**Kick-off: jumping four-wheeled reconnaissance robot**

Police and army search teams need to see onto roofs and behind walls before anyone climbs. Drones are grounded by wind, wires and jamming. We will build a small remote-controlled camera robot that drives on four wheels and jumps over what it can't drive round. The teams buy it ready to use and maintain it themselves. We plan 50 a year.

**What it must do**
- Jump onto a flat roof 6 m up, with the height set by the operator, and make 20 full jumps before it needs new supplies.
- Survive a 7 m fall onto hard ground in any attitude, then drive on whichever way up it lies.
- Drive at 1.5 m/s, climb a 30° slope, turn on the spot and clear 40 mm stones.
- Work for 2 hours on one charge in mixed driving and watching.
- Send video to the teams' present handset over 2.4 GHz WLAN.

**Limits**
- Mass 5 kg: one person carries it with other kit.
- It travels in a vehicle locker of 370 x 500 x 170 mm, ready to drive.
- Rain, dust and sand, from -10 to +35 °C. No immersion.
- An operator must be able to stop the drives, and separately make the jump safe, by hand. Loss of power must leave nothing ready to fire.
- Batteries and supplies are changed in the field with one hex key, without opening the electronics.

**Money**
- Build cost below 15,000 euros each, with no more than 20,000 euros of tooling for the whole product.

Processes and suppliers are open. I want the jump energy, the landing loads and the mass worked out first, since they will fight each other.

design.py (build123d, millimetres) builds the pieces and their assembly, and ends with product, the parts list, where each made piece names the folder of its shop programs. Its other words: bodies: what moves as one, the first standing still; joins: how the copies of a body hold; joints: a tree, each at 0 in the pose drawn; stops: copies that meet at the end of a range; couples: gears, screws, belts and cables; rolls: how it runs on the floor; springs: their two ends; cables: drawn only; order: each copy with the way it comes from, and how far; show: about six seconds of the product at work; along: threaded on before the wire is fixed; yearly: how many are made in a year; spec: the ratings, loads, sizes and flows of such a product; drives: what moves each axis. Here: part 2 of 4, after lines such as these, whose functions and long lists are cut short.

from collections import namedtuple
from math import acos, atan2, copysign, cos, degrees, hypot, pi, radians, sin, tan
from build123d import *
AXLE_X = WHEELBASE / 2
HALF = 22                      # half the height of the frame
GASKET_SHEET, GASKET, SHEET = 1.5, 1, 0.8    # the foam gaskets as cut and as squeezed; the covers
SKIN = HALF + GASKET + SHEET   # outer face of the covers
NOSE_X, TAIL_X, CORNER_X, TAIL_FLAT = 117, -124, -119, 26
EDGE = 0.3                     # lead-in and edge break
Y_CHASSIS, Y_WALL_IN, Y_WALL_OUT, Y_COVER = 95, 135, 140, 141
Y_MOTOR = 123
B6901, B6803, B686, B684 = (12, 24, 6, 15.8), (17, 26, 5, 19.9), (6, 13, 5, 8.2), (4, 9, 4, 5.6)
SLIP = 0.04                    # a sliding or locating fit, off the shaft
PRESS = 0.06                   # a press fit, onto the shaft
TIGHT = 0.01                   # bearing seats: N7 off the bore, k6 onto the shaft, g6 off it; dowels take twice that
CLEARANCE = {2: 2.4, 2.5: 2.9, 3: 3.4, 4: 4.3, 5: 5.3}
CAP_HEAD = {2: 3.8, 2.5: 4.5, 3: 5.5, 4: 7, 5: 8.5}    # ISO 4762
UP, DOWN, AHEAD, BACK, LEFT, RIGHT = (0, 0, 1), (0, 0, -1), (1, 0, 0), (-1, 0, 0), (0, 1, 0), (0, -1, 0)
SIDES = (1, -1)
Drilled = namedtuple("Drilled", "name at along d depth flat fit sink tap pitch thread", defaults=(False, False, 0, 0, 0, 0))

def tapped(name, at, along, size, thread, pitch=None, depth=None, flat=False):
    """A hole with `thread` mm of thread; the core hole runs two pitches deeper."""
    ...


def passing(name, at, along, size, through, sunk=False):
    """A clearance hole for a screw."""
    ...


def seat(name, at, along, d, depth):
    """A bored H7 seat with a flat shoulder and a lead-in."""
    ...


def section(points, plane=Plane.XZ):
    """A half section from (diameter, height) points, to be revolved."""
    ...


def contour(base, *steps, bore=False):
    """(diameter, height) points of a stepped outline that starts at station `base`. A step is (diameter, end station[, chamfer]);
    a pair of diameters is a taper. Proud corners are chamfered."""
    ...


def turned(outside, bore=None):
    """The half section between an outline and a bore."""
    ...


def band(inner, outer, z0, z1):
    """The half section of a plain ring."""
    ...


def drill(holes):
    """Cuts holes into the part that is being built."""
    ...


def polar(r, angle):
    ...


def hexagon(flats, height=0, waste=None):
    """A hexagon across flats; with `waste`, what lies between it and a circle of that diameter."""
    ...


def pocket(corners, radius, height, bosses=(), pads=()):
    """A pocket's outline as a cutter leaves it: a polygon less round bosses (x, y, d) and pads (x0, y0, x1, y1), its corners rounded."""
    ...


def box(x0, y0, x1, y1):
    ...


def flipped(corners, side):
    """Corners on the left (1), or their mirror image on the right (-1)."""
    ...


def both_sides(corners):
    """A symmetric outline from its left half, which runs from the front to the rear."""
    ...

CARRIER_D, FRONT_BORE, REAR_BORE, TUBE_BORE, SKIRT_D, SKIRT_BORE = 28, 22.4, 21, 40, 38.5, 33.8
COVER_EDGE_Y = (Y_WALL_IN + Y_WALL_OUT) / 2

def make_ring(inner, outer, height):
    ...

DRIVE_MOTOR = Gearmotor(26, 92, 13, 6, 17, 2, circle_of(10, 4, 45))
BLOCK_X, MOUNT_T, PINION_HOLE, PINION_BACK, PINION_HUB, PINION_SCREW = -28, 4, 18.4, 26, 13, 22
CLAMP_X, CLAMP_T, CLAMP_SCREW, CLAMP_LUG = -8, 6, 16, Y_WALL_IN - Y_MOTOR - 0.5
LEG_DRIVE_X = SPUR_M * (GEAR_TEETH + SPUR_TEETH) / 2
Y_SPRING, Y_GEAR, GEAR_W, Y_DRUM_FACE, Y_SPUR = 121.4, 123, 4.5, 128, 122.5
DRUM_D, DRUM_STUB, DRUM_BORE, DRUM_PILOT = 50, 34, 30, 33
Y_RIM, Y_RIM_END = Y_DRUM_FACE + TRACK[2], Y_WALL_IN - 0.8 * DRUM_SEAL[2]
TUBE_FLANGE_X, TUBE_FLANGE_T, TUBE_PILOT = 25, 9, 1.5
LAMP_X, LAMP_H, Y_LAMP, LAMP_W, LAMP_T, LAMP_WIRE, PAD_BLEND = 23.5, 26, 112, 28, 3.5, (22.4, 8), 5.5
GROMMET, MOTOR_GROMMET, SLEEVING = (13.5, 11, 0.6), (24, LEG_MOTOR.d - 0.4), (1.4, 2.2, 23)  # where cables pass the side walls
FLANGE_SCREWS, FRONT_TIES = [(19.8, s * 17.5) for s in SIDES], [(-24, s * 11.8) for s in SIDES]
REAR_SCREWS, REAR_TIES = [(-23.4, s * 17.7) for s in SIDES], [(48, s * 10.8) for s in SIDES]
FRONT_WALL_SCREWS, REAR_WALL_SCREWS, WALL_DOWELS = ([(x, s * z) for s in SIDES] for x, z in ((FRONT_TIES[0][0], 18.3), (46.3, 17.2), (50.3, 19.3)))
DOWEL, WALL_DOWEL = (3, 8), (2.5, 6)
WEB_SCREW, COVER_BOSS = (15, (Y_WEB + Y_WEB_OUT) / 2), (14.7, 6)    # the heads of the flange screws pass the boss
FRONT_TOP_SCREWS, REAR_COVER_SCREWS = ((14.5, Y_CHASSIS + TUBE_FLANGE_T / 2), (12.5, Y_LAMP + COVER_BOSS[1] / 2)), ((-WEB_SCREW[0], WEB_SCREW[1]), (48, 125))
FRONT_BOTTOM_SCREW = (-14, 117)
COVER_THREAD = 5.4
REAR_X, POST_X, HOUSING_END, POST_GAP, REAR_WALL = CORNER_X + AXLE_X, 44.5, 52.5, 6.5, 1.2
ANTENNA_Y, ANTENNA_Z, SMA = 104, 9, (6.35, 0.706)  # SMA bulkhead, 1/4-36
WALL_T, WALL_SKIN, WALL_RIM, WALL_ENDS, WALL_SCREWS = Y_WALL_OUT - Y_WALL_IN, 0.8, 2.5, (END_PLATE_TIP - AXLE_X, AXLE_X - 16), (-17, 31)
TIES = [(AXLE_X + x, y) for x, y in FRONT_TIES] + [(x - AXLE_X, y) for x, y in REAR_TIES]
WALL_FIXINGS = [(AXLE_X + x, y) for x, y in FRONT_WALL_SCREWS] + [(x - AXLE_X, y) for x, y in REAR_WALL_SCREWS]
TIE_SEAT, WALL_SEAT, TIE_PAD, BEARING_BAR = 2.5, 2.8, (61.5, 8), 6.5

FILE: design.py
SIDE_WALL_HOLES = [
    seat("bearing", (LEG_DRIVE_X - AXLE_X, 0, 0), UP, B684[1] - TIGHT, B684[2]),
    Drilled("clear of the inner ring", (LEG_DRIVE_X - AXLE_X, 0, 0), UP, B684[1] - 2, B684[2] + 0.2, True),
    *[Drilled("counterbores", (x, y, WALL_T), DOWN, CAP_HEAD[4] + 0.3, WALL_T - TIE_SEAT, True) for x, y in TIES],
    *[passing("tie screws", (x, y, TIE_SEAT), DOWN, 4, TIE_SEAT) for x, y in TIES],
    *[Drilled("small counterbores", (x, y, WALL_T), DOWN, 4.2, WALL_T - WALL_SEAT, True) for x, y in WALL_FIXINGS],
    *[passing("wall screws", (x, y, WALL_SEAT), DOWN, 2, WALL_SEAT) for x, y in WALL_FIXINGS],
    *[Drilled("dowels", (x - AXLE_X, y, 0), UP, WALL_DOWEL[0], 3.7, fit=True, sink=WALL_DOWEL[0] + 2 * EDGE) for x, y in WALL_DOWELS],
    *[passing("clamp screws", (CLAMP_X, s * CLAMP_SCREW, WALL_T), DOWN, 2.5, WALL_T, True) for s in SIDES],
    *[tapped("cover screws", (x, s * HALF, WALL_T / 2), (0, -s, 0), 2.5, COVER_THREAD + 0.4) for s in SIDES for x in WALL_SCREWS]]


def make_side_wall(holes=True):
    inner, depth = HALF - WALL_RIM, WALL_T - WALL_SKIN
    with BuildPart() as wall:
        with BuildSketch():
            Polygon(*box(WALL_ENDS[0], -HALF, WALL_ENDS[1], HALF), align=None)
            with Locations((-AXLE_X, 0), (AXLE_X, 0)):
                Circle(HALF + 0.3, mode=Mode.SUBTRACT)
        extrude(amount=WALL_T)
        for x0, x1 in ((HOUSING_END - AXLE_X + 0.5, CLAMP_X - 4), (CLAMP_X + 4, AXLE_X + BLOCK_X + 0.3)):
            pads = [(x - 3, s * (HALF - 7.5), x + 3, s * HALF) for x in WALL_SCREWS for s in SIDES] + [(TIE_PAD[0], s * TIE_PAD[1], AXLE_X, s * HALF) for s in SIDES]
            extrude(pocket(box(x0, -inner, x1, inner), 3.2, 0, pads=pads), depth, dir=UP, mode=Mode.SUBTRACT)
        for s in SIDES:  # above and below the coupler's bearing, clear of the drum's seal
            corners = flipped(box(-AXLE_X, BEARING_BAR, POST_X - AXLE_X - 1.5, inner), s)
            extrude(pocket(corners, 3.2, 0, [(-AXLE_X, 0, DRUM_D + 1)]), depth, dir=UP, mode=Mode.SUBTRACT)
        with BuildSketch():  # the motor's bed
            with Locations((CLAMP_X, 0)):
                Rectangle(12, 14)
        extrude(amount=Y_MOTOR + DRIVE_MOTOR.d / 2 - Y_WALL_IN, mode=Mode.SUBTRACT)
        drill(SIDE_WALL_HOLES * holes)
    return wall.part


# ---------------------------------------------------------------- jump actuator; stations along x, piston at home, each piece's z points forward
# 21 cm3 of fuel and nitrous oxide at 1.38 MPa burn to 27 MPa and give 440 J: 12.4 m/s, or about 8 m. A smaller charge gives a lower jump.
# The thrust goes from a collar on the cylinder into the chassis' bridge, and on through the crossed ribs.
# A jump's arrest squeezes the polyurethane buffer by 4 mm (20 J). With the foot in the air or in sand, the throat holds the piston to 220 J;
# the buffer takes that in 13 mm at 22 kN and recovers. Four M5 screws of class 12.9 (55 kN at their proof load) hold the gland to the rear wall.
BORE, STROKE, ROD_D, ROD_FLATS, CHAMBER_D, NECK_D = 28, 64, 18, 17, 14, 25
BARREL_D, BARREL_FRONT_D, BARREL_WAIST, ANNULUS_D, BRIDGE_X = 40, 35, 32, 37, 4
X_HEAD, X_LIP, X_LATCH, X_PISTON, X_STOP, X_WASHER, X_SPRING = 20.5, 16, 6, 1, -13, -16, -17.5
X_VENT, X_PORTS, X_BUSH, X_BUFFER, X_BUSH_END, X_SLEEVE, X_WIPER = -42, (-58, -61.5), -121, -128.5, -132, -132.6, -137.7
X_FLANGE, X_COLLAR, X_COLLAR_END, X_DISC, X_RUBBER, X_SOLE = TAIL_X - 3, TAIL_X - 8.5, -138.5, -139, -149, -164
REAR_BLOCK_X, SHELF_T, SPRING_ROOM = -113, 3.5, 23
X_SHELF = X_SPRING - STROKE
X_CUP = X_SHELF - SHELF_T
FOOT_D, COLLAR_D, SLEEVE_D, FLANGE_BAR, FLANGE_BOLT = 48, 42, 22, 60, 18
GLOW_THREAD, GLOW_AT, INLET_AT, STUD_L, WIPER = (6.35, 0.794), (-1.5, -1), (7, 5), 4, (SLEEVE_D, 28, 4)  # glow plug 1/4-32, gas ports M5
FLANGE_BOLTS = [(a * FLANGE_BOLT, b * FLANGE_BOLT) for a in SIDES for b in SIDES]
HEAD_Z, X_HEAD_SCREW, EARTH_AT = X_HEAD - X_FLANGE, (X_LIP + X_HEAD) / 2, (4.5, -7.5)
FLANGE_T = TAIL_X - X_FLANGE - 0.1    # the screws draw the collar onto the bridge with 4 kN before the flange seats on the rear wall


def square_flange(height):
    """What is milled off a round flange to leave it square and as high as the frame."""
    with BuildSketch(Plane.XY.offset(height)) as waste:
        Circle(FLANGE_BAR / 2 + 1)
        Rectangle(2 * HALF, 2 * HALF, mode=Mode.SUBTRACT)
    return waste.sketch


CYLINDER_OUT = contour(X_FLANGE, (FLANGE_BAR, X_FLANGE + FLANGE_T, 0), (BARREL_D - SLIP, REAR_BLOCK_X + 1), (BARREL_D - 0.6, X_VENT + 3, 0), ((BARREL_D - 0.6, BARREL_WAIST), X_VENT + 7, 0),
                       (BARREL_WAIST, -BRIDGE_X - 4), (BARREL_D - 0.6, -BRIDGE_X), (BARREL_FRONT_D - SLIP, X_HEAD, 0.6))
CYLINDER_IN = contour(X_FLANGE, (ANNULUS_D, X_VENT), (BORE, X_LIP, 0.5), (NECK_D, X_HEAD, 0), bore=True)
CYLINDER_HOLES = [*[tapped("head screws", (0, s * BARREL_FRONT_D / 2, X_HEAD_SCREW - X_FLANGE), (0, -s, 0), 2.5, 6.2) for s in SIDES],
                  *[passing("flange bolts", (x, y, 0), UP, 5, FLANGE_T) for x, y in FLANGE_BOLTS]]


def make_cylinder(holes=True):
    """The head goes in from the rear, and the gas presses it against the lip."""
    with BuildPart() as cylinder:
        revolve(turned(CYLINDER_OUT, CYLINDER_IN), Axis.Z)
        extrude(square_flange(0), FLANGE_T, mode=Mode.SUBTRACT)
        drill(CYLINDER_HOLES * holes)
    return cylinder.part


def ports(name, d, x, depth, size, count, start=0):
    return [Drilled(name, (*polar(d / 2, a), x), (*polar(-1, a), 0), size, depth) for a in range(start, 360, 360 // count)]


# The gas goes down the annulus, round the buffer's foot and through twelve slanted ports into the plenum, which the foot's sleeve has left open by then.
BUSH_D, LAND_D, GLAND_RECESS, PLENUM_D, X_GLAND = 20.5, ANNULUS_D - SLIP, 35, 26.5, TAIL_X - 0.5
PORT_R, PORT_D, PORT_SLANT, PORTS = 12.3, 2.2, 45, 12
GLAND_OUT = contour(X_COLLAR_END, (COLLAR_D, X_COLLAR, 0.8), (FLANGE_BAR, X_FLANGE, 0), (LAND_D, X_GLAND), (SPRING_ROOM, X_BUSH, 0.2))
GLAND_IN = contour(X_COLLAR_END, (WIPER[1] - 2, X_WIPER, 0.2), (WIPER[1], X_WIPER + WIPER[2]), (PLENUM_D, X_BUSH_END, 0), (BUSH_D, X_BUSH, 0.2), bore=True)
GLAND_HOLES = [passing("flange bolts", (x, y, X_FLANGE - X_COLLAR_END), DOWN, 5, X_FLANGE - X_COLLAR) for x, y in FLANGE_BOLTS]


def lower_port(angle, lead=1.2):
    outward, forward = polar(1, PORT_SLANT)
    return Drilled("lower ports", (*polar(PORT_R - lead * outward, angle), X_BUSH_END - X_COLLAR_END - lead * forward), (*polar(outward, angle), forward), PORT_D, 7.3)


GLAND_PORTS = [lower_port(360 * k / PORTS) for k in range(PORTS)]


def make_gland(holes=True):
    with BuildPart() as gland:
        revolve(turned(GLAND_OUT, GLAND_IN), Axis.Z)
        revolve(band(SPRING_ROOM, GLAND_RECESS, X_BUFFER - X_COLLAR_END, X_GLAND - X_COLLAR_END), Axis.Z, mode=Mode.SUBTRACT)
        extrude(square_flange(X_COLLAR - X_COLLAR_END), X_FLANGE - X_COLLAR, mode=Mode.SUBTRACT)
        drill((GLAND_PORTS + GLAND_HOLES) * holes)
    return gland.part


BUFFER_D, BUFFER_FOOT, BUFFER_PRELOAD = 33, 2, 0.4
BUFFER_L = X_CUP - X_BUFFER + BUFFER_PRELOAD
BUFFER_OUT = contour(0, ((BUFFER_D - 2 * BUFFER_FOOT, BUFFER_D), BUFFER_FOOT, 0), (BUFFER_D, BUFFER_L))
BUFFER_IN = contour(0, (SPRING_ROOM + 0.2, BUFFER_L), bore=True)


def make_buffer():
    """It has room to bulge into the annulus, whose wall then backs it."""
    with BuildPart() as buffer:
        revolve(turned(BUFFER_OUT, BUFFER_IN), Axis.Z)
    return buffer.part


CUP_WAIST, CUP_FOOT = 31, SHELF_T + 1.5
CUP_OUT = contour(X_CUP, (LAND_D, X_CUP + CUP_FOOT), (CUP_WAIST, X_VENT - 2.5), (LAND_D, X_VENT))
CUP_IN = contour(X_CUP, (SPRING_ROOM, X_SHELF, 0.2), (BORE + 0.1, X_VENT, 0.2), bore=True)
CUP_PORTS = [h for k, x in enumerate(X_PORTS) for h in ports("upper ports", CUP_WAIST, x - X_CUP, 2, 2.5, 12, 15 * k)]


def make_stop_cup():
    """It carries the bore on past the exhaust ports, so that the rings never leave it, and rides on the buffer. The gas passes the six flats of its foot."""
    with BuildPart() as cup:
        revolve(turned(CUP_OUT, CUP_IN), Axis.Z)
        extrude(hexagon(BUFFER_D, 0, ANNULUS_D + 4), CUP_FOOT, mode=Mode.SUBTRACT)
        drill(CUP_PORTS)
    return cup.part


BUSH_OUT = contour(X_BUSH_END, (BUSH_D + PRESS, X_BUSH, 0.2))


def make_rod_bush():
    """It rides on the rod's two flats, so that the foot can't turn."""
    with BuildPart() as bush:
        revolve(turned(BUSH_OUT), Axis.Z)
        with BuildSketch():
            Circle(ROD_D / 2)
            Rectangle(ROD_D + 1, ROD_FLATS, mode=Mode.INTERSECT)
        extrude(amount=X_BUSH - X_BUSH_END, mode=Mode.SUBTRACT)
    return bush.part


X_STUD, X_FLATS, X_PISTON_RING, X_WEAR_RING = X_DISC - 9.6, -39, -3, -11
PISTON_RING, WEAR_RING = (25.8, BORE - 0.02, 1.5), (25, BORE - 0.06, 5.6)
STUD_THREAD, NOZZLE_THREAD, ROD_PLAY = (8, 1), (16, 1), 0.1
PISTON_L, X_RELIEF = X_PISTON - X_STUD, X_STOP - 1.6
PISTON_OUT = contour(X_STUD, (STUD_THREAD[0], X_DISC - 1.6, 0.7), (STUD_THREAD[0] - 1.4, X_DISC), (ROD_D - ROD_PLAY, X_RELIEF, 0.5), (ROD_D - ROD_PLAY - 0.2, X_STOP), (BORE - 0.4, X_PISTON))
PISTON_GROOVES = [(PISTON_RING[0] - 0.5, X_PISTON_RING - 0.05 - X_STUD, X_PISTON_RING + PISTON_RING[2] + 0.05 - X_STUD), (WEAR_RING[0], X_WEAR_RING - 0.05 - X_STUD, X_WEAR_RING + WEAR_RING[2] + 0.05 - X_STUD)]
PISTON_HOLES = [Drilled("combustion chamber", (0, 0, PISTON_L), DOWN, CHAMBER_D, 135), tapped("nozzle thread", (0, 0, PISTON_L), DOWN, NOZZLE_THREAD[0], 9, NOZZLE_THREAD[1], flat=True)]


def make_piston():
    with BuildPart() as piston:
        revolve(turned(PISTON_OUT), Axis.Z)
        for d, z0, z1 in PISTON_GROOVES:
            revolve(band(d, BORE, z0, z1), Axis.Z, mode=Mode.SUBTRACT)
        with BuildSketch():
            with Locations(*[(0, s * ((ROD_FLATS - ROD_PLAY) / 2 + 1)) for s in SIDES]):
                Rectangle(ROD_D, 2)
        extrude(amount=X_FLATS - X_STUD, mode=Mode.SUBTRACT)
        drill(PISTON_HOLES)
    return piston.part


# The face seal lies in a dovetail between the flux guide's mouth and the nozzle's neck: (inner, outer) at the floor and at the face
X_GUIDE, X_NOZZLE, X_NOZZLE_SEAT, THROAT, FLAME_PORT, NOZZLE_MOUTH = X_PISTON - 8, -2, 0, 2.5, 4.5, 8.5
FACE_SEAL, DOVETAIL_FLOOR, DOVETAIL_FACE, X_DOVETAIL, NOZZLE_FLANGE = (6, 1.5), (5.7, 9.8), (6.3, 8.8), X_LATCH - 1.25, 12
GUIDE_OUT = contour(X_GUIDE, (NOZZLE_THREAD[0], X_PISTON - 1.6, 0.6), (NOZZLE_THREAD[0] - 1.4, X_PISTON), (BORE - 0.6, X_LATCH))
GUIDE_IN = contour(X_GUIDE, (NOZZLE_FLANGE, X_NOZZLE_SEAT), (DOVETAIL_FLOOR[1], X_DOVETAIL), ((DOVETAIL_FLOOR[1], DOVETAIL_FACE[1]), X_LATCH, 0), bore=True)
GUIDE_HOLES = [Drilled("pin spanner holes", (s * 12, 0, X_LATCH - X_GUIDE), DOWN, 1.5, 2.5) for s in SIDES]


def make_piston_flux_guide(holes=True):
    with BuildPart() as guide:
        revolve(turned(GUIDE_OUT, GUIDE_IN), Axis.Z)
        drill(GUIDE_HOLES * holes)
    return guide.part


NOZZLE_OUT = contour(X_NOZZLE, (NOZZLE_FLANGE - 0.1, X_NOZZLE_SEAT, 0.2), (DOVETAIL_FLOOR[1] + 3 * TIGHT, X_DOVETAIL, 0.2), ((DOVETAIL_FLOOR[0], DOVETAIL_FACE[0]), X_LATCH - 0.05, 0))
NOZZLE_IN = contour(X_NOZZLE, ((NOZZLE_MOUTH, THROAT), X_NOZZLE + (NOZZLE_MOUTH - THROAT) / 2 / tan(radians(30)), 0), (THROAT, X_LATCH - 0.05, 0), bore=True)


def make_nozzle():
    """It is pressed in from the chamber's side, and the gas holds it on its flange."""
    with BuildPart() as nozzle:
        revolve(turned(NOZZLE_OUT, NOZZLE_IN), Axis.Z)
    return nozzle.part


# The latch pulls 260 N and the spring 25; the filling and the face seal push 100.
MAGNET, ISOLATOR_D, HEAD_L, DIMPLE = (12, 23, 3), 25, X_HEAD - X_LATCH, 1
HEAD_OUT = contour(X_LATCH, (BORE - SLIP, X_LIP, 0.2), (NECK_D - SLIP, X_HEAD, 0.5))
HEAD_SEAL_ROOM, BACK_UP_T = (4.5, 6.5), 1  # a back-up ring behind the O-ring closes the gap to the bore
HEAD_GROOVE = (BORE - 2.4, HEAD_SEAL_ROOM[0], HEAD_SEAL_ROOM[1] + BACK_UP_T)
PASSAGE_WAY = Vector(*INLET_AT, HEAD_L - 5)
HEAD_HOLES = [Drilled("flame port", (0, 0, 0), UP, FLAME_PORT, HEAD_L - 7.5), tapped("glow plug", (*GLOW_AT, HEAD_L), DOWN, GLOW_THREAD[0], 6.8, GLOW_THREAD[1]),
              tapped("earth screw", (*EARTH_AT, HEAD_L), DOWN, 2.5, 5.2),
              tapped("gas inlet", (*INLET_AT, HEAD_L), DOWN, 5, STUD_L + 0.8, depth=6, flat=True), Drilled("gas passage", (0, 0, 0), tuple(PASSAGE_WAY.normalized()), 1.2, round(PASSAGE_WAY.length) - 0.5),
              *[Drilled("dimples", (0, s * NECK_D / 2, X_HEAD_SCREW - X_LATCH), (0, -s, 0), 2.6, DIMPLE) for s in SIDES]]
MAGNET_SUNK, MAGNET_CHAMFER, MAGNET_SEAT = 0.1, 0.5, MAGNET[1] + 0.1  # the magnet is bonded in, and the isolator's lip lies over its chamfer
ISOLATOR_OUT = contour(0, (ISOLATOR_D + PRESS, MAGNET[2], 0.2))
ISOLATOR_IN = contour(0, ((MAGNET_SEAT - 2 * (MAGNET_SUNK + MAGNET_CHAMFER), MAGNET_SEAT), MAGNET_SUNK + MAGNET_CHAMFER, 0), (MAGNET_SEAT, MAGNET[2], 0.2), bore=True)


def make_head_flux_guide():
    with BuildPart() as guide:
        revolve(turned(HEAD_OUT), Axis.Z)
        revolve(band(HEAD_GROOVE[0], BORE, *HEAD_GROOVE[1:]), Axis.Z, mode=Mode.SUBTRACT)
        revolve(band(MAGNET[0] - 0.2, ISOLATOR_D, 0, MAGNET[2]), Axis.Z, mode=Mode.SUBTRACT)
        drill(HEAD_HOLES)
    return guide.part


def make_isolator():
    with BuildPart() as ring:
        revolve(turned(ISOLATOR_OUT, ISOLATOR_IN), Axis.Z)
    return ring.part


def make_magnet():
    with BuildPart() as magnet:
        revolve(band(*MAGNET[:2], 0, MAGNET[2] - MAGNET_SUNK), Axis.Z)
        chamfer(magnet.faces().sort_by(Axis.Z)[0].outer_wire().edges(), MAGNET_CHAMFER)
    return magnet.part


LUG_T, LUG_L, LUG_BARREL = 0.6, 8, 2.4


def make_earth_lug():
    """The glow plug's current comes back through the head and this ring terminal."""
    with BuildPart() as lug:
        with BuildSketch():
            Circle(2.5)
            Rectangle(LUG_L, LUG_BARREL - 0.4, align=(Align.MAX, Align.CENTER))
            Circle(1.35, mode=Mode.SUBTRACT)
        extrude(amount=LUG_T)
        with BuildSketch(Plane.YZ.offset(-LUG_L)), Locations((0, LUG_BARREL / 2 + 0.05)):
            Circle(LUG_BARREL / 2)
        extrude(amount=LUG_L / 2)
    return lug.part


STOP_OUT, STOP_IN = contour(X_WASHER, (BORE - 0.6, X_STOP)), contour(X_WASHER, (ROD_D, X_STOP), bore=True)
SEAT_WASHER = (ROD_D + 0.3, BORE - 0.6, X_WASHER - X_SPRING)


def make_stop_ring():
    with BuildPart() as ring:
        revolve(turned(STOP_OUT, STOP_IN), Axis.Z)
    return ring.part


def make_seat_washer():
    """It seats the return spring, meets the cup's shelf, and spreads that blow over the whole face of the stop ring."""
    return make_ring(*SEAT_WASHER)


SPRING_WIRE, SPRING_D, SPRING_COILS, SPRING_FREE, SPRING_FITTED = 1.6, 22.4, 13.5, 148, X_SPRING - X_BUSH


def make_return_spring():
    """Shot-peened, with closed and ground ends. It stays clear of solid with the buffer fully squeezed."""
    return make_ring(SPRING_D - 2 * SPRING_WIRE, SPRING_D, SPRING_FITTED)


X_KEY, KEY_D, KEY_NECK = X_RUBBER - 7, 30, 24  # the mushroom that keys the rubber
DISC_RECESS = (27, 45, 5)      # inner and outer diameter, depth
SEAL_BODY_OUT = contour(X_KEY, (KEY_D, X_RUBBER - 3.5), (KEY_NECK, X_RUBBER), (FOOT_D, X_RUBBER + 2, 0), (FOOT_D, X_DISC, 0.6), (SLEEVE_D, X_SLEEVE - 2, 0), ((SLEEVE_D, SLEEVE_D - 1.4), X_SLEEVE, 0))
SEAL_BODY_IN = contour(X_DISC, (ROD_D, X_SLEEVE, 0), bore=True)
SEAL_BODY_THREAD = tapped("piston stud", (0, 0, X_DISC - X_KEY), DOWN, STUD_THREAD[0], X_DISC - X_STUD + 1.5, STUD_THREAD[1])


def make_seal_body(hollow=True):
    with BuildPart() as body:
        revolve(turned(SEAL_BODY_OUT), Axis.Z)
        if hollow:
            revolve(band(0, ROD_D, X_DISC - X_KEY, X_SLEEVE - X_KEY), Axis.Z, mode=Mode.SUBTRACT)
            revolve(band(*DISC_RECESS[:2], X_DISC - DISC_RECESS[2] - X_KEY, X_DISC - X_KEY), Axis.Z, mode=Mode.SUBTRACT)
            drill([SEAL_BODY_THREAD])
    return body.part


def make_foot():
    with BuildPart() as foot:
        revolve(section([(0, 0), (FOOT_D - 1.5, 0), (FOOT_D, X_RUBBER - X_SOLE), (0, X_RUBBER - X_SOLE)]), Axis.Z)
        fillet(foot.edges().filter_by(GeomType.CIRCLE).sort_by(Axis.Z)[0], 2.5)
        add(Pos(0, 0, X_KEY - X_SOLE) * make_seal_body(False), mode=Mode.SUBTRACT)
    return foot.part


# ---------------------------------------------------------------- gas system
# Each line: cartridge, piercing seat, regulator and nipple in the cartridge block; riser and solenoid valve in the manifold.
# A gallery joins the valves and leads through the gas line and the check valve to the chamber. The pressure sensor and the vent valve are on this gallery:
# the fuel goes in first and then the oxidiser, each to its pressure, and without current the vent valve lets a charge out through the belly.
DECK, DECK_TOP, DECK_PAD, DECK_PAD_Y = 15.5, 16.7, 18, (5.5, 22)
MANIFOLD_AT, MANIFOLD, CARTRIDGE_BLOCK_H = (38.5, 1, -1), (40, 20, DECK + 1), 17
FUEL_X, OXIDISER_X, CARTRIDGE_Z, VALVE_Z, RISER_Y = 48, 69, -10.5, 7, 15
VENT_X, GALLERY_Z = (FUEL_X + OXIDISER_X) / 2, INLET_AT[1]
FUEL_THREAD, OXIDISER_THREAD = (7.938, 1.058), (9.525, 1.058)    # 5/16-24 and 3/8-24: neither cartridge goes into the other's port
PORT_THREAD, PORT_DEPTH = 7, 8.7
VALVE_THREAD, NIPPLE_THREAD, PASSAGE, GAS_SOCKET, CHIMNEY = (8, 0.75), (4, 0.5), 2, (5, 4.5), 8
RISER_D, RISER_OFFSET = 1.5, 1.6    # the risers lie off the sockets' middles, where the floor pushes the nipples' poppets open
MANIFOLD_SCREWS, BLOCK_SCREWS = ((42.5, 18), (58.5, 9), (74, 18)), [(VENT_X + s * 17, RISER_Y) for s in SIDES]
MANIFOLD_Y, PARTING_Z = (MANIFOLD_AT[1], MANIFOLD_AT[1] + MANIFOLD[1]), MANIFOLD_AT[2]


def in_manifold(x, y, z):
    return x - MANIFOLD_AT[0], y - MANIFOLD_AT[1], z - MANIFOLD_AT[2]


def valve_cavity(name, at, along):
    return [tapped(name, at, along, VALVE_THREAD[0], 5.5, VALVE_THREAD[1], 8, True), Drilled(name + " nose", at, along, 4, 10.5, fit=True)]

MANIFOLD_HOLES = [h for x in (FUEL_X, OXIDISER_X) for h in (
    *valve_cavity("valve", in_manifold(x, MANIFOLD_Y[0], VALVE_Z), LEFT),
    Drilled("valve passages", in_manifold(x, MANIFOLD_Y[0], VALVE_Z), LEFT, PASSAGE, RISER_Y),
    seat("nipple sockets", in_manifold(x, RISER_Y, PARTING_Z), UP, *GAS_SOCKET),
    Drilled("risers", in_manifold(x, RISER_Y - RISER_OFFSET, PARTING_Z + GAS_SOCKET[1]), UP, RISER_D, VALVE_Z - PARTING_Z - GAS_SOCKET[1]))] + [
    tapped("pressure sensor", in_manifold(VENT_X, MANIFOLD_Y[0], GALLERY_Z), LEFT, 5, STUD_L + 0.8, depth=6, flat=True),
    *valve_cavity("vent valve", in_manifold(VENT_X, MANIFOLD_Y[1], GALLERY_Z), RIGHT),
    Drilled("vent passage", in_manifold(VENT_X, MANIFOLD_Y[1], GALLERY_Z), RIGHT, PASSAGE, MANIFOLD_Y[1] - INLET_AT[0]),
    Drilled("exhaust", in_manifold(VENT_X, RISER_Y, PARTING_Z), UP, PASSAGE, 3.5),
    seat("outlet", in_manifold(MANIFOLD_AT[0], *INLET_AT), AHEAD, *GAS_SOCKET),
    Drilled("gallery", in_manifold(MANIFOLD_AT[0] + GAS_SOCKET[1], *INLET_AT), AHEAD, PASSAGE, OXIDISER_X - MANIFOLD_AT[0] - GAS_SOCKET[1] - 2),
    *[tapped("block screws", in_manifold(x, y, PARTING_Z), UP, 3, 8.8) for x, y in BLOCK_SCREWS],
    *[tapped("manifold screws", in_manifold(x, y, DECK), DOWN, 2.5, COVER_THREAD) for x, y in MANIFOLD_SCREWS]]


def make_manifold(holes=True):
    with BuildPart() as block:
        Box(*MANIFOLD, align=Align.MIN)
        drill(MANIFOLD_HOLES * holes)
    return block.part


CARTRIDGE_BLOCK_HOLES = [h for x, (size, pitch) in ((FUEL_X, FUEL_THREAD), (OXIDISER_X, OXIDISER_THREAD)) for h in (
    tapped("cartridge ports", in_manifold(x, MANIFOLD_Y[0], CARTRIDGE_Z), LEFT, size, PORT_THREAD, pitch, PORT_DEPTH, True),
    Drilled("supply passages", in_manifold(x, MANIFOLD_Y[0], CARTRIDGE_Z), LEFT, PASSAGE, 10.5),
    *valve_cavity("regulator", in_manifold(x, MANIFOLD_Y[1], CARTRIDGE_Z), RIGHT),
    tapped("nipples", in_manifold(x, RISER_Y, PARTING_Z), DOWN, NIPPLE_THREAD[0], 3.8, NIPPLE_THREAD[1], 4.6, True),
    Drilled("risers", in_manifold(x, RISER_Y, PARTING_Z), DOWN, PASSAGE, PARTING_Z - CARTRIDGE_Z - 2))] + [
    *[Drilled("chimney", in_manifold(VENT_X, y, PARTING_Z), DOWN, CHIMNEY, CARTRIDGE_BLOCK_H + 0.3) for y in (RISER_Y, RISER_Y - CHIMNEY - 1)],
    *[passing("block screws", in_manifold(x, y, PARTING_Z - CARTRIDGE_BLOCK_H), UP, 3, CARTRIDGE_BLOCK_H) for x, y in BLOCK_SCREWS]]


def make_cartridge_block(holes=True):
    """Two screws free it, and it drops out through the hatch with both cartridges, which are changed in the hand. Its nipples shut as it leaves."""
    with BuildPart() as block:
        Box(*MANIFOLD[:2], CARTRIDGE_BLOCK_H, align=(Align.MIN, Align.MIN, Align.MAX))
        drill(CARTRIDGE_BLOCK_HOLES * holes)
    return block.part


FUEL_CARTRIDGE, OXIDISER_CARTRIDGE = (18, 66, FUEL_THREAD[0]), (22, 88, OXIDISER_THREAD[0])
CHECK_VALVE_L, LINE_PLAY, LINE_LAND, LINE_LEAD, LINE_BORE, LINE_SEAL = 10, 0.5, 4, 0.6, 1.6, (3, 1)
X_LINE = (X_HEAD + CHECK_VALVE_L - GAS_SOCKET[1] + LINE_PLAY, MANIFOLD_AT[0] + GAS_SOCKET[1] - LINE_PLAY)
LINE_L = X_LINE[1] - X_LINE[0]
LINE_OUT = contour(0, (GAS_SOCKET[0] - 0.1, LINE_LAND, LINE_LEAD), (4, LINE_L - LINE_LAND), (GAS_SOCKET[0] - 0.1, LINE_L, LINE_LEAD))
LINE_SEALS = (LINE_LAND / 2, LINE_L - LINE_LAND / 2)
SEAL_GROOVE_D, SEAL_GROOVE_W = 3.3, 1.3
LINE_GROOVES = [(SEAL_GROOVE_D, z - SEAL_GROOVE_W / 2, z + SEAL_GROOVE_W / 2) for z in LINE_SEALS]


def make_gas_line():
    """It floats on an O-ring at each end: the head may move 0.5 along it and 0.3 across it."""
    with BuildPart() as line:
        revolve(turned(LINE_OUT, contour(0, (LINE_BORE, LINE_L, 0), bore=True)), Axis.Z)
        for d, z0, z1 in LINE_GROOVES:
            revolve(band(d, GAS_SOCKET[0], z0, z1), Axis.Z, mode=Mode.SUBTRACT)
    return line.part


def make_screw_in(body, hex_flats=0, hex_length=0, bore=()):
    """A bought part that screws into a port: steps (diameter, end) from its tip, which lies below the sealing face z = 0."""
    tip, *steps = body
    with BuildPart() as unit:
        revolve(turned([(d, z + tip) for d, z in contour(tip, *steps)]), Axis.Z)
        if hex_flats:
            extrude(hexagon(hex_flats, 0, 2 * hex_flats), hex_length, mode=Mode.SUBTRACT)
        for d, z0, z1 in bore:
            revolve(band(0, d, z0, z1), Axis.Z, mode=Mode.SUBTRACT)
    return unit.part


NIPPLE_STUD, NIPPLE_TIP, NIPPLE_SEAL, POPPET_ROOM, POPPET_SEAT, POPPET_LIFT = 3, GAS_SOCKET[1] - LINE_PLAY, 2.2, 2.6, 1, 1


def make_nipple():
    with BuildPart() as nipple:
        add(make_screw_in([-NIPPLE_STUD, (NIPPLE_THREAD[0], 0), (GAS_SOCKET[0] - SLIP, NIPPLE_TIP)], bore=[(POPPET_ROOM, -NIPPLE_STUD, POPPET_SEAT), (LINE_BORE, POPPET_SEAT, NIPPLE_TIP)]))
        revolve(band(SEAL_GROOVE_D, GAS_SOCKET[0], NIPPLE_SEAL - SEAL_GROOVE_W / 2, NIPPLE_SEAL + SEAL_GROOVE_W / 2), Axis.Z, mode=Mode.SUBTRACT)
    return nipple.part


def make_poppet():
    """The socket's floor lifts it off its seat in the block's last millimetre, after the O-ring has entered. Its spring is left out"""
    with BuildPart() as poppet:
        with BuildSketch(Plane.XY.offset(POPPET_SEAT - POPPET_LIFT)):
            RegularPolygon((POPPET_ROOM - SLIP) / 2, 4)
        extrude(amount=-1.5)
        revolve(band(0, 1, POPPET_SEAT - POPPET_LIFT, GAS_SOCKET[1]), Axis.Z)
    return poppet.part


def make_cartridge(d, length, neck):
    with BuildPart() as cartridge:
        revolve(section([(0, 0), (neck, 0), (neck, 10), (d, 20), (d, length), (0, length)]), Axis.Z)
        fillet(cartridge.edges().filter_by(GeomType.CIRCLE).sort_by(Axis.Z)[-1], d / 2 - 0.5)
    return cartridge.part


CRADLE_Y, CRADLE, CRADLE_SQUEEZE = -38, (40, 8, 10), 0.5


def make_cradle():
    """It rides on the hatch, and presses on both cartridges so that they can't shake loose."""
    with BuildPart() as cradle:
        with BuildSketch():
            Rectangle(*CRADLE[:2], align=(Align.CENTER, Align.MIN))
            for x, (d, *_) in ((FUEL_X, FUEL_CARTRIDGE), (OXIDISER_X, OXIDISER_CARTRIDGE)):
                with Locations((x - HATCH_AT[0], SKIN + CARTRIDGE_Z)):
                    Circle(d / 2 - CRADLE_SQUEEZE, mode=Mode.SUBTRACT)
        extrude(amount=CRADLE[2])
    return cradle.part


# ---------------------------------------------------------------- chassis
# Dry: the front bay, and on each side the bays of battery, leg motor and power board. Aired and drained: the cylinder's bay, the gas bay and the trays on top.
# The belt bays outside the chassis are only covered; their bearings and sensors are sealed ones.
WALL, NOSE_WALL, RIB, CROSSED_RIB, BOSS_D, PAD_Y = 1.6, 2, 1.2, 1.6, 5.2, 88    # the nose wall carries the front corners' moment across
INNER_Y, INNER_X, SPINE_Y = Y_CHASSIS - WALL, NOSE_X - NOSE_WALL, 23
RECESS_X, RECESS_Y, RECESS, RECESS_R = -118.4, 57, (51, 35), 5.2    # the sunk panels in the rear face
BATTERY_RIB_X, FUEL_BAY, DIAGONAL = -73, (38, 81), 20 / 23    # the crossed ribs run through (0, SPINE_Y)
POWER_DECK, POWER_DECK_TOP, POWER_BOARD_Z, CONTROL_BOARD_Z, BOARD_T = 17, 18.2, 14, -16, 1.6
VENT_Y, VENT_L, VENT_W, VENT_PITCH, VENTS = 68.5, 48, 2.2, 3.8, 9
CHASSIS_SCREWS = [(-120.5, 28), (-116.5, 81), (-83, 23.5), (-81, 92), (-20, 92), (-20, 46), (20, 46), (20, 92), (114, 36), (114, 86)]
TOP_ONLY_SCREWS, DECK_POST = [(-11, 23.5), (12, 23.5)], (58, 75)
BATTERY_POSTS = [(-58, 23.5), (-56, 92)]
SWITCH_AT, SWITCH_WELL = (62, 58), 20
RECEIVER_X, RECEIVER, RECEIVER_SCREWS = 63, (32, 72, 4), [(a * 9, b * 28) for a in SIDES for b in SIDES]
STATUS, GPS, GPS_Y = (7, 27, 3.3), (25, 25, 8), -8
POWER_SCREWS, HEAT_PAD = [(0, 45), (-39, 82), (39, 82)], (-8, 62, 8, 76)
LEDGES, LEDGE_SCREWS = (-29, 74), (88, 105.5)
CONTROL_POST, POST_ARM = (LEDGE_SCREWS[1], 20.5), 4  # a boss on an arm from the nose wall holds the control board between its ledges
CONTROL_SCREWS = [(x, y) for y in LEDGES for x in LEDGE_SCREWS] + [CONTROL_POST]
CAMERA_AT, BEZEL, BEZEL_SCREWS, LENS_Y, LENS_D, WINDOW = (-62, -8), (40, 27, 2), [(a * 9, b * 9.5) for a in SIDES for b in SIDES], 14, 8, (16, 10)
RANGER_D, RANGER_SCREWS, IMU_SCREWS = 14, [(-22, -3), (22, -3), (-4, 12), (-4, -12)], [(45, 4.5), (45, -9), (58, -3)]
ACCEL_AT, ACCEL_FLOOR = (25, -35), 2.5
RADIO, RADIO_X, RADIO_PLUGS, RADIO_PLUG_Z, SIDE_CABLES, COAX_X, COAX_HOLE = (70, 23, 7), 11, (-10, 29), -6, (-31, -7), -108, 8
DOWELS = ((48 - AXLE_X, 0), (-24 - AXLE_X, 0))
HATCH_AT, HATCH, HATCH_OPENING = (59.5, -11), (58, 154), [(81, 57), (38, 57), (38, -64), (56, -84), (81, -84)]
HATCH_POSTS, HATCH_THREAD, BATTERY_Y = [(35, 53), (35, -53), (84, -53), (78.5, 61)], 7, 57
BATTERY_SCREWS = [(x, y) for x, y in CHASSIS_SCREWS if x < BATTERY_RIB_X] + BATTERY_POSTS


def diagonal(y, way):
    """Where a crossed rib's face lies at y: way 1 toward the side wall, -1 toward the ends."""
    return (y - SPINE_Y) * DIAGONAL - way * CROSSED_RIB / 2 * hypot(1, DIAGONAL)


def diagonal_y(x, way):
    return SPINE_Y + (x + way * CROSSED_RIB / 2 * hypot(1, DIAGONAL)) / DIAGONAL


# Notches in the ribs, for the looms: x, y, direction across the rib, width, depth from below (-) or above (+)
GAS_NOTCH, POWER_NOTCH, FRONT_NOTCH = (46, 75.9, 139, 18, -18), (-35, 63.25, 41, 28, -18), (FUEL_BAY[1] + RIB / 2, 39, 0, 20, 19)
PLUG_NOTCH, COAX_NOTCH = (BATTERY_RIB_X + RIB / 2, BATTERY_Y, 0, 20, -12), (BATTERY_RIB_X + RIB / 2, 87.5, 0, 8, -7)
NOTCHES = [PLUG_NOTCH, COAX_NOTCH, POWER_NOTCH, GAS_NOTCH, (FUEL_BAY[0] - RIB / 2, 13, 0, 10, HALF - DECK_PAD), (FUEL_BAY[0] - RIB / 2, 37, 0, 10, 5), FRONT_NOTCH]
NOTCH_CUTTER = 6
CHASSIS_HOLES = [
    *[tapped("cover screws", (x, y, HALF), DOWN, 2.5, COVER_THREAD) for x, y in both_sides(CHASSIS_SCREWS + TOP_ONLY_SCREWS)],
    *[tapped("cover screws", (x, s * y, -HALF), UP, 2.5, COVER_THREAD) for x, y in CHASSIS_SCREWS if (x, y) not in BATTERY_SCREWS for s in SIDES],
    *[tapped("hatch screws", (x, y, -HALF), UP, 2.5, HATCH_THREAD) for x, y in HATCH_POSTS + both_sides(BATTERY_SCREWS)],
    *[tapped("deck posts", (DECK_POST[0], s * DECK_POST[1], HALF), DOWN, 2.5, HALF - DECK + 1) for s in SIDES],
    *[tapped("receiver screws", (RECEIVER_X + x, y, HALF), DOWN, 2, HALF - DECK + 0.9) for x, y in RECEIVER_SCREWS],
    *[Drilled("switches", (SWITCH_AT[0], s * SWITCH_AT[1], DECK_TOP), DOWN, 12.2, 2, True) for s in SIDES],
    *[passing("manifold screws", (x, y, DECK_PAD), DOWN, 2.5, DECK_PAD - DECK) for x, y in MANIFOLD_SCREWS],
    *[tapped("accelerometer screws", (ACCEL_AT[0] + 2, ACCEL_AT[1] + s * 5.5, ACCEL_FLOOR), DOWN, 2, ACCEL_FLOOR + 0.9) for s in SIDES],
    *[tapped("power board screws", (x, s * y, POWER_BOARD_Z), UP, 2.5, 5.5) for s in SIDES for x, y in POWER_SCREWS],
    *[tapped("control board screws", (x, y, CONTROL_BOARD_Z), UP, 2, 5.9) for x, y in CONTROL_SCREWS],
    seat("cylinder, rear", (TAIL_X, 0, 0), AHEAD, BARREL_D, REAR_BLOCK_X - TAIL_X + 0.5),
    seat("cylinder, front", (-BRIDGE_X, 0, 0), AHEAD, BARREL_FRONT_D, 2 * BRIDGE_X + 0.5)._replace(sink=0),
    *[tapped("actuator bolts", (TAIL_X, y, z), AHEAD, 5, REAR_BLOCK_X - TAIL_X + 1.6) for y, z in FLANGE_BOLTS],
    Drilled("ranger lens", (NOSE_X, 0, 0), BACK, RANGER_D, NOSE_WALL + 0.5, True),
    *[passing("sensor screws", (NOSE_X, y, z), BACK, 2, NOSE_WALL) for y, z in RANGER_SCREWS + IMU_SCREWS],
    *[passing("camera screws", (NOSE_X, CAMERA_AT[0] + y, CAMERA_AT[1] + z), BACK, 2, NOSE_WALL) for y, z in BEZEL_SCREWS],
    *[Drilled("camera and lamps", (NOSE_X, CAMERA_AT[0] + y, CAMERA_AT[1]), BACK, d, NOSE_WALL + 0.3, True) for y, d in ((0, 13), (-LENS_Y, 6), (LENS_Y, 6))],
    *[tapped("radio screws", (x, Y_CHASSIS, 0), RIGHT, 2.5, 6.6) for x in (-20, 20)],
    Drilled("antenna cable", (COAX_X, Y_CHASSIS, ANTENNA_Z), RIGHT, COAX_HOLE, Y_CHASSIS - PAD_Y + 0.3, True),
    *[Drilled("radio plugs", (x, Y_CHASSIS, RADIO_PLUG_Z), RIGHT, 7, WALL + 1, True) for x in RADIO_PLUGS],
    *[h for s in SIDES for h in (
        seat("clutch bearing", (AXLE_X, s * Y_CHASSIS, 0), (0, -s, 0), B686[1] - TIGHT, B686[2]),
        Drilled("behind the bearing", (AXLE_X, s * Y_CHASSIS, 0), (0, -s, 0), 10, Y_CHASSIS - PAD_Y + 0.3, True),
        Drilled("leg motor", (LEG_DRIVE_X - AXLE_X, s * Y_CHASSIS, 0), (0, -s, 0), MOTOR_GROMMET[0], 30, True),
        Drilled("motor cables", (SIDE_CABLES[0], s * Y_CHASSIS, SIDE_CABLES[1]), (0, -s, 0), GROMMET[0], Y_CHASSIS - PAD_Y, True),
        Drilled("lamp wire", (AXLE_X + LAMP_WIRE[0], s * Y_CHASSIS, -s * LAMP_WIRE[1]), (0, -s, 0), SLEEVING[1], SLEEVING[2] - TUBE_FLANGE_T),
        *[Drilled("dowels", (x, s * Y_CHASSIS, z), (0, -s, 0), 3 - 2 * TIGHT, 4.5, fit=True, sink=3 + 2 * EDGE) for x, z in DOWELS],
        *[tapped("tie screws", (x, s * Y_CHASSIS, z), (0, -s, 0), 4, Y_CHASSIS - PAD_Y + 2) for x, z in TIES],
        *[tapped("housing screws", (x, s * Y_CHASSIS, z), (0, -s, 0), 5, Y_CHASSIS - PAD_Y + 2.4)
          for x, z in [(AXLE_X + x, z) for x, z in FLANGE_SCREWS] + [(x - AXLE_X, z) for x, z in REAR_SCREWS]])]]


def make_chassis(holes=True, notches=True):
    small, large = 3.2, 4.2    # corner radii of the through pockets and of the deep ones
    bosses = [(x, s * y, BOSS_D) for x, y in CHASSIS_SCREWS + TOP_ONLY_SCREWS + BATTERY_POSTS for s in SIDES] + [(x, y, BOSS_D) for x, y in HATCH_POSTS]
    axle_pads = [(FUEL_BAY[1], s * PAD_Y, 98.5, s * Y_CHASSIS) for s in SIDES]
    pads = [(x0, s * PAD_Y, x1, s * Y_CHASSIS) for s in SIDES for x0, x1 in ((TAIL_X, -108), (-60, -38), (57, 70), (105, NOSE_X))]
    spine, fuel_rear = SPINE_Y + RIB, FUEL_BAY[0] - RIB
    with BuildPart() as chassis:
        with BuildSketch():
            Polygon(*both_sides([(NOSE_X, Y_CHASSIS), (CORNER_X, Y_CHASSIS), (TAIL_X, TAIL_FLAT)]), align=None)
        extrude(amount=HALF, both=True)
        for s in SIDES:  # pilots for the front housings
            with BuildSketch(Plane((AXLE_X, s * Y_CHASSIS, 0), z_dir=(0, s, 0))):
                Circle((TUBE_BORE - SLIP) / 2)
                Circle(TUBE_BORE / 2 - 2, mode=Mode.SUBTRACT)
            extrude(amount=TUBE_PILOT)

        def cut(corners, radius, z0, z1, more_bosses=(), more_pads=()):
            extrude(pocket(corners, radius, z0, bosses + list(more_bosses), pads + list(more_pads)), z1 - z0, dir=UP, mode=Mode.SUBTRACT)

        cut(box(REAR_BLOCK_X, -SPINE_Y, -BRIDGE_X, SPINE_Y), small, -HALF, HALF)  # cylinder
        cut(box(BRIDGE_X, -SPINE_Y, fuel_rear, SPINE_Y), small, -HALF, HALF)  # glow plug and gas line
        cut(box(BRIDGE_X + 20, -16, FUEL_BAY[0] + 10, 16), large, -HALF, DECK)
        front_bay = box(FUEL_BAY[1] + RIB, -INNER_Y, INNER_X, INNER_Y)
        cut(front_bay, small, 9, HALF)
        cut(front_bay, small, CONTROL_BOARD_Z + 5, 9, more_pads=axle_pads)
        cut(front_bay, small, -HALF, CONTROL_BOARD_Z)
        post_arm = (CONTROL_POST[0], CONTROL_POST[1] - POST_ARM / 2, NOSE_X, CONTROL_POST[1] + POST_ARM / 2)
        for y0, y1 in zip((-INNER_Y, LEDGES[0] + 2.5, LEDGES[1] + 2.5), (LEDGES[0] - 2.5, LEDGES[1] - 2.5, INNER_Y)):
            cut(box(FUEL_BAY[1] + RIB, y0, INNER_X, y1), small, CONTROL_BOARD_Z, CONTROL_BOARD_Z + 5, [(*CONTROL_POST, BOSS_D)], axle_pads + [post_arm])
        fuel_bay = both_sides([(FUEL_BAY[1], INNER_Y), (diagonal(INNER_Y, -1), INNER_Y), (FUEL_BAY[0], diagonal_y(FUEL_BAY[0], -1))])
        cut(fuel_bay, large, -HALF, DECK)
        posts = [(DECK_POST[0], s * DECK_POST[1], BOSS_D) for s in SIDES] + [(RECEIVER_X + x, y, 5) for x, y in RECEIVER_SCREWS]
        cut(fuel_bay, 2.2, DECK_PAD, HALF, posts)
        for s, y in zip(SIDES, DECK_PAD_Y):  # the deck stays thick over the manifold
            cut(fuel_bay, 2.2, DECK_TOP, DECK_PAD, posts, [(0, y, NOSE_X, s * Y_CHASSIS)])
        for s in SIDES:
            cut(flipped(box(RECESS_X + WALL, spine, BATTERY_RIB_X, INNER_Y), s), small, -HALF, HALF)  # battery
            leg_motor = [(BATTERY_RIB_X + RIB, spine), (-diagonal(spine, -1), spine), (-diagonal(INNER_Y, -1), INNER_Y), (BATTERY_RIB_X + RIB, INNER_Y)]
            cut(flipped(leg_motor, s), small, -HALF, HALF)
            triangle = flipped([(diagonal(spine, -1), spine), (fuel_rear, spine), (fuel_rear, diagonal_y(fuel_rear, -1))], s)
            cut(triangle, small, ACCEL_FLOOR if s < 0 else 0, HALF)
            cut(triangle, small, -HALF, 0)
            power = flipped([(0, diagonal_y(0, 1)), (diagonal(INNER_Y, 1), INNER_Y), (-diagonal(INNER_Y, 1), INNER_Y)], s)
            cut(power, large, -HALF, POWER_BOARD_Z)
            x0, y0, x1, y1 = HEAT_PAD
            stands = [(x, s * y, BOSS_D) for x, y in POWER_SCREWS]
            ties = [(-1.5, 0, 1.5, s * POWER_SCREWS[0][1])] + [(x, s * (y - 2), 2 * x, s * Y_CHASSIS) for x, y in POWER_SCREWS[1:]]
            cut(power, large, POWER_BOARD_Z, POWER_BOARD_Z + 0.5, stands, ties)
            cut(power, large, POWER_BOARD_Z + 0.5, POWER_DECK, stands, ties + [(x0, s * y0, x1, s * y1)])
            cut(power, 2.2, POWER_DECK_TOP, HALF)
            with BuildSketch(Plane.XY.offset(POWER_DECK_TOP)):  # cooling fins, under the cover's vents
                with Locations((0, s * VENT_Y)), GridLocations(0, VENT_PITCH, 1, VENTS - 1):
                    Rectangle(VENT_L - 6, VENT_PITCH - VENT_W)
            extrude(amount=HALF - POWER_DECK_TOP)
            with BuildSketch(Plane.YZ.offset(RECESS_X)), Locations((s * RECESS_Y, 0)):
                RectangleRounded(*RECESS, RECESS_R)
            extrude(amount=TAIL_X - RECESS_X, mode=Mode.SUBTRACT)
            for x, y, way, width, depth in NOTCHES * notches:
                with BuildSketch(Plane.XY.offset(copysign(HALF, depth))), Locations((x, s * y)):
                    SlotOverall(width, NOTCH_CUTTER, rotation=s * way + 90)
                extrude(amount=-depth, mode=Mode.SUBTRACT)
        with BuildSketch(Plane.XY.offset(SKIN - STATUS[2])):  # bed of the status light
            Rectangle(2 * BRIDGE_X + 2, STATUS[1] + 1)
        extrude(amount=STATUS[2], mode=Mode.SUBTRACT)
        drill(CHASSIS_HOLES * holes)
    return chassis.part


# ---------------------------------------------------------------- covers
# The gaskets are of soft, closed-cell silicone foam (25 kPa as squeezed), stuck to their covers. A spacer in the foam at each screw sets the squeeze, a third, and lets the screw be tight.
SPACER, BATTERY_HATCH_T = (2.7, 4, GASKET), 1.2    # a landing presses each pack onto its hatch, or upside down onto the top cover, with up to 650 N
SCREW_HOLE, SPACER_HOLE = CLEARANCE[2.5], SPACER[1] - 0.1
COVER_OUTLINE = both_sides([(NOSE_X, Y_CHASSIS), (100, Y_COVER), (CORNER_X, Y_COVER), (CORNER_X, Y_CHASSIS), (TAIL_X, TAIL_FLAT)])
SIDE_SCREWS = [(x - AXLE_X, y) for x, y in REAR_COVER_SCREWS] + [(x, COVER_EDGE_Y) for x in WALL_SCREWS]
TOP_SIDE_SCREWS = SIDE_SCREWS + [(WEB_SCREW[0] - AXLE_X, WEB_SCREW[1])] + [(AXLE_X + x, y) for x, y in FRONT_TOP_SCREWS]
BOTTOM_SIDE_SCREWS = SIDE_SCREWS + [(AXLE_X + FRONT_BOTTOM_SCREW[0], FRONT_BOTTOM_SCREW[1])]
CORNER_SCREWS = both_sides([(AXLE_X, COVER_EDGE_Y)])    # these pass the front housings and reach into the carriers
TOP_SCREWS = [(x, s * y) for x, y in CHASSIS_SCREWS + TOP_SIDE_SCREWS + TOP_ONLY_SCREWS + [DECK_POST] for s in SIDES]
BOTTOM_SCREWS = [(x, s * y) for x, y in CHASSIS_SCREWS + BOTTOM_SIDE_SCREWS if (x, y) not in BATTERY_SCREWS for s in SIDES]
BATTERY_HATCH, BATTERY_OPENING = [(TAIL_X, 20), (-52, 20), (-52, Y_CHASSIS + 1), (CORNER_X, Y_CHASSIS + 1), (TAIL_X, TAIL_FLAT)], box(-113.5, 26.1, -57, 87.9)
DRUM_WINDOW, DRUM_WINDOW_Y, DRAIN_AT = (26, 7), (Y_RIM + Y_WALL_IN) / 2, (-101, -17)
ACCESSORY_HOLES, ACCESSORY_PITCH = (-52, 76), 16    # three spare holes on each side, which the gasket closes from below
DRUM_WIPER = (24.6, Y_WALL_IN - Y_RIM + 0.2)    # the gaskets close the covers' windows round the drum's rim


def cover_blank(screws, hole=SCREW_HOLE, window=DRUM_WINDOW, corner=1):
    with BuildSketch() as blank:
        Polygon(*COVER_OUTLINE, align=None)
        fillet([v for v in blank.vertices() if abs(v.Y) > Y_COVER - 1], 2)
        with Locations(*screws):
            Circle(hole / 2, mode=Mode.SUBTRACT)
        with Locations(*[(-AXLE_X, s * DRUM_WINDOW_Y) for s in SIDES]):
            RectangleRounded(*window, corner, mode=Mode.SUBTRACT)
    return blank.sketch


def make_top_cover():
    with BuildPart() as cover:
        with BuildSketch():
            add(cover_blank(TOP_SCREWS + CORNER_SCREWS))
            with Locations((0, VENT_Y), (0, -VENT_Y)), GridLocations(0, VENT_PITCH, 1, VENTS):
                SlotOverall(VENT_L, VENT_W, mode=Mode.SUBTRACT)
            with Locations(*[(SWITCH_AT[0], s * SWITCH_AT[1]) for s in SIDES]):
                Circle(SWITCH_WELL / 2, mode=Mode.SUBTRACT)
            with Locations((RECEIVER_X, GPS_Y)):
                RectangleRounded(GPS[0] + 1.5, GPS[1] + 1.5, 1, mode=Mode.SUBTRACT)
            with Locations(*[(RECEIVER_X + x, y) for x, y in RECEIVER_SCREWS]):
                Circle(CLEARANCE[2] / 2, mode=Mode.SUBTRACT)
            RectangleRounded(STATUS[0] + 0.6, STATUS[1] + 0.6, 1.3, mode=Mode.SUBTRACT)
            with Locations(*both_sides([ACCESSORY_HOLES])), GridLocations(ACCESSORY_PITCH, 0, 3, 1):
                Circle(SCREW_HOLE / 2, mode=Mode.SUBTRACT)
            with Locations(DRAIN_AT):
                SlotOverall(9, 2.4, mode=Mode.SUBTRACT)
        extrude(amount=SHEET)
    return cover.part


def battery_opening(side=1):
    with BuildSketch() as opening:
        Polygon(*flipped(BATTERY_OPENING, side), align=None)
        fillet(opening.vertices(), 2)
    return opening.sketch


def hatch_opening():
    with BuildSketch() as opening:
        Polygon(*HATCH_OPENING, align=None)
        fillet(opening.vertices(), 4)
    return opening.sketch


BOTTOM_HOLES = BOTTOM_SCREWS + CORNER_SCREWS + both_sides(BATTERY_SCREWS) + HATCH_POSTS


def make_bottom_cover():
    with BuildPart() as cover:
        with BuildSketch():
            add(cover_blank(BOTTOM_HOLES))
            for opening in (battery_opening(1), battery_opening(-1), hatch_opening()):
                add(opening, mode=Mode.SUBTRACT)
        extrude(amount=SHEET)
    return cover.part


def make_hatch():
    with BuildPart() as hatch:
        with BuildSketch():
            RectangleRounded(*HATCH, 8)
            with Locations(*[(x - HATCH_AT[0], y - HATCH_AT[1]) for x, y in HATCH_POSTS]):
                Circle(CLEARANCE[2.5] / 2, mode=Mode.SUBTRACT)
            with Locations(*[(0, y - HATCH_AT[1]) for y in (-60, RISER_Y)]), GridLocations(6, 0, 4, 1):  # these air and drain the gas bay, and let the vent's gas out
                SlotOverall(20, 1.5, rotation=90, mode=Mode.SUBTRACT)
        extrude(amount=SHEET)
    return hatch.part


def battery_hatch_blank(hole):
    with BuildSketch() as blank:
        Polygon(*BATTERY_HATCH, align=None)
        fillet([v for v in blank.vertices() if abs(v.Y - TAIL_FLAT) > 1], 2.5)
        with Locations(*BATTERY_SCREWS):
            Circle(hole / 2, mode=Mode.SUBTRACT)
    return blank.sketch


def make_battery_hatch():
    """The right one is the left one turned over."""
    with BuildPart() as hatch:
        extrude(battery_hatch_blank(SCREW_HOLE), BATTERY_HATCH_T)
    return hatch.part


def make_hatch_gasket():
    with BuildPart() as gasket:
        with BuildSketch():
            add(battery_hatch_blank(SPACER_HOLE))
            add(battery_opening(), mode=Mode.SUBTRACT)
        extrude(amount=GASKET_SHEET)
    return gasket.part


# Openings of the gasket, on each side and across the middle; each stays within the ribs of its bays
GASKET_SIDE = [[BATTERY_OPENING[0], (-29, BATTERY_OPENING[0][1]), (-29, 52), (-44, 70), (BATTERY_RIB_X, 70), (BATTERY_RIB_X, BATTERY_OPENING[2][1]), BATTERY_OPENING[3]],
               [(-18, 50), (18, 50), (26, 56), (26, 88), (-26, 88), (-26, 56)],
               box(-35, 97, 60, 133), box(-100, 97, -48, Y_GEAR + GEAR_W + 0.3)]
GASKET_MIDDLE, TRAY_SIDE = [box(-110, -19, 31, 19), box(88, -88, 110, 88)], [(39, 32), (80, 32), (80, 88), (64, 88), (64, 70), (44, 70), (39, 64)]
GASKET_TRAY = [box(39, -24, 80, 24)] + [flipped(TRAY_SIDE, s) for s in SIDES]
TOP_SPACERS = TOP_SCREWS + CORNER_SCREWS + [(RECEIVER_X + x, y) for x, y in RECEIVER_SCREWS]


def gasket_blank(screws):
    with BuildSketch() as blank:
        add(cover_blank(screws, SPACER_HOLE, DRUM_WIPER, 0.2))
        for corners in [flipped(opening, s) for opening in GASKET_SIDE for s in SIDES] + GASKET_MIDDLE:
            Polygon(*corners, align=None, mode=Mode.SUBTRACT)
    return blank.sketch


def make_gasket():
    with BuildPart() as gasket:
        with BuildSketch():
            add(gasket_blank(TOP_SPACERS))
            for corners in GASKET_TRAY:
                Polygon(*corners, align=None, mode=Mode.SUBTRACT)
        extrude(amount=GASKET_SHEET)
    return gasket.part


def make_bottom_gasket():
    with BuildPart() as gasket:
        with BuildSketch():
            add(gasket_blank(BOTTOM_HOLES))
            for opening in (battery_opening(1), battery_opening(-1), hatch_opening()):
                add(opening, mode=Mode.SUBTRACT)
        extrude(amount=GASKET_SHEET)
    return gasket.part


RECEIVER_ROOM, RECEIVER_CORNER, RECEIVER_EDGE = (27.5, 47, 2.5), 7, 2
RECEIVER_HOLES = [passing("screws", (x, y, RECEIVER[2]), DOWN, 2, RECEIVER[2], True) for x, y in RECEIVER_SCREWS]


def make_receiver_cover(holes=True):
    with BuildPart() as cover:
        with BuildSketch():
            RectangleRounded(*RECEIVER[:2], RECEIVER_CORNER)
        extrude(amount=RECEIVER[2])
        fillet(cover.edges().group_by(Axis.Z)[-1], RECEIVER_EDGE)
        with BuildSketch():
            RectangleRounded(*RECEIVER_ROOM[:2], 3.2)
        extrude(amount=RECEIVER_ROOM[2], mode=Mode.SUBTRACT)
        drill(RECEIVER_HOLES * holes)
    return cover.part


def make_camera_plate():
    with BuildPart() as plate:
        with BuildSketch():
            RectangleRounded(*BEZEL[:2], 2.5)
            RectangleRounded(WINDOW[0] + 0.2, WINDOW[1] + 0.2, 2.1, mode=Mode.SUBTRACT)
            with Locations((-LENS_Y, 0), (LENS_Y, 0)):
                Circle(LENS_D / 2, mode=Mode.SUBTRACT)
            with Locations(*BEZEL_SCREWS):
                Circle(CLEARANCE[2] / 2, mode=Mode.SUBTRACT)
        extrude(amount=BEZEL[2])
    return plate.part


def make_slab(length, width, height, corner):
    with BuildPart() as slab:
        with BuildSketch():
            RectangleRounded(length, width, corner)
        extrude(amount=height)
    return slab.part


def make_camera_window():
    return make_slab(*WINDOW, BEZEL[2], 2)


# ---------------------------------------------------------------- boards, batteries and sensors
POWER_OUTLINE = [(8, 40), (21.5, 52), (45, 79), (45, 87), (-45, 87), (-45, 79), (-21.5, 52), (-8, 40)]
POWER_Y, CONTROL_AT, CONTROL = 68, (96.75, 21), (26, 128)
POWER_SOCKETS = {"battery": (0, -14), "link": (0, 14), "wheel motor": (17.5, 1.5), "leg motor": (26, 14), "encoder": (-18, 14), "leg angle": (-28, 14)}
REAR_ROW, MIDDLE_ROW = 87.8, 95
CONTROL_SOCKETS = {
    "right link": (REAR_ROW, -14), "fuel valve": (REAR_ROW, 1.5), "oxidiser valve": (REAR_ROW, 9), "arming switch": (REAR_ROW, 16.5), "accelerometer": (REAR_ROW, 25),
    "pressure": (REAR_ROW, 34), "main switch": (REAR_ROW, 43.5), "left link": (REAR_ROW, 58.5), "glow plug": (MIDDLE_ROW, -21.3), "receiver": (MIDDLE_ROW, 26),
    "status light": (MIDDLE_ROW, 34.2), "inertial unit": (MIDDLE_ROW, 43), "ranger": (105.5, 28), "vent valve": (105.5, 36.2),
    "camera": (91, -37.5), "right lamp": (101.5, -37.5), "radio": (91, 80.8), "left lamp": (103, 80.8)}
BATTERY, PAD, PAD_T, BATTERY_BUFFER, FRONT_PAD = (38, 61, 40), (34, 50), 5.5, (38, 28, 4), (50, 40, 1.5)
BATTERY_X = (RECESS_X + WALL + BATTERY_BUFFER[2] + BATTERY_RIB_X - FRONT_PAD[2]) / 2    # it has 0.3 of play between buffer and front pad, and 0.9 between the bosses at its sides
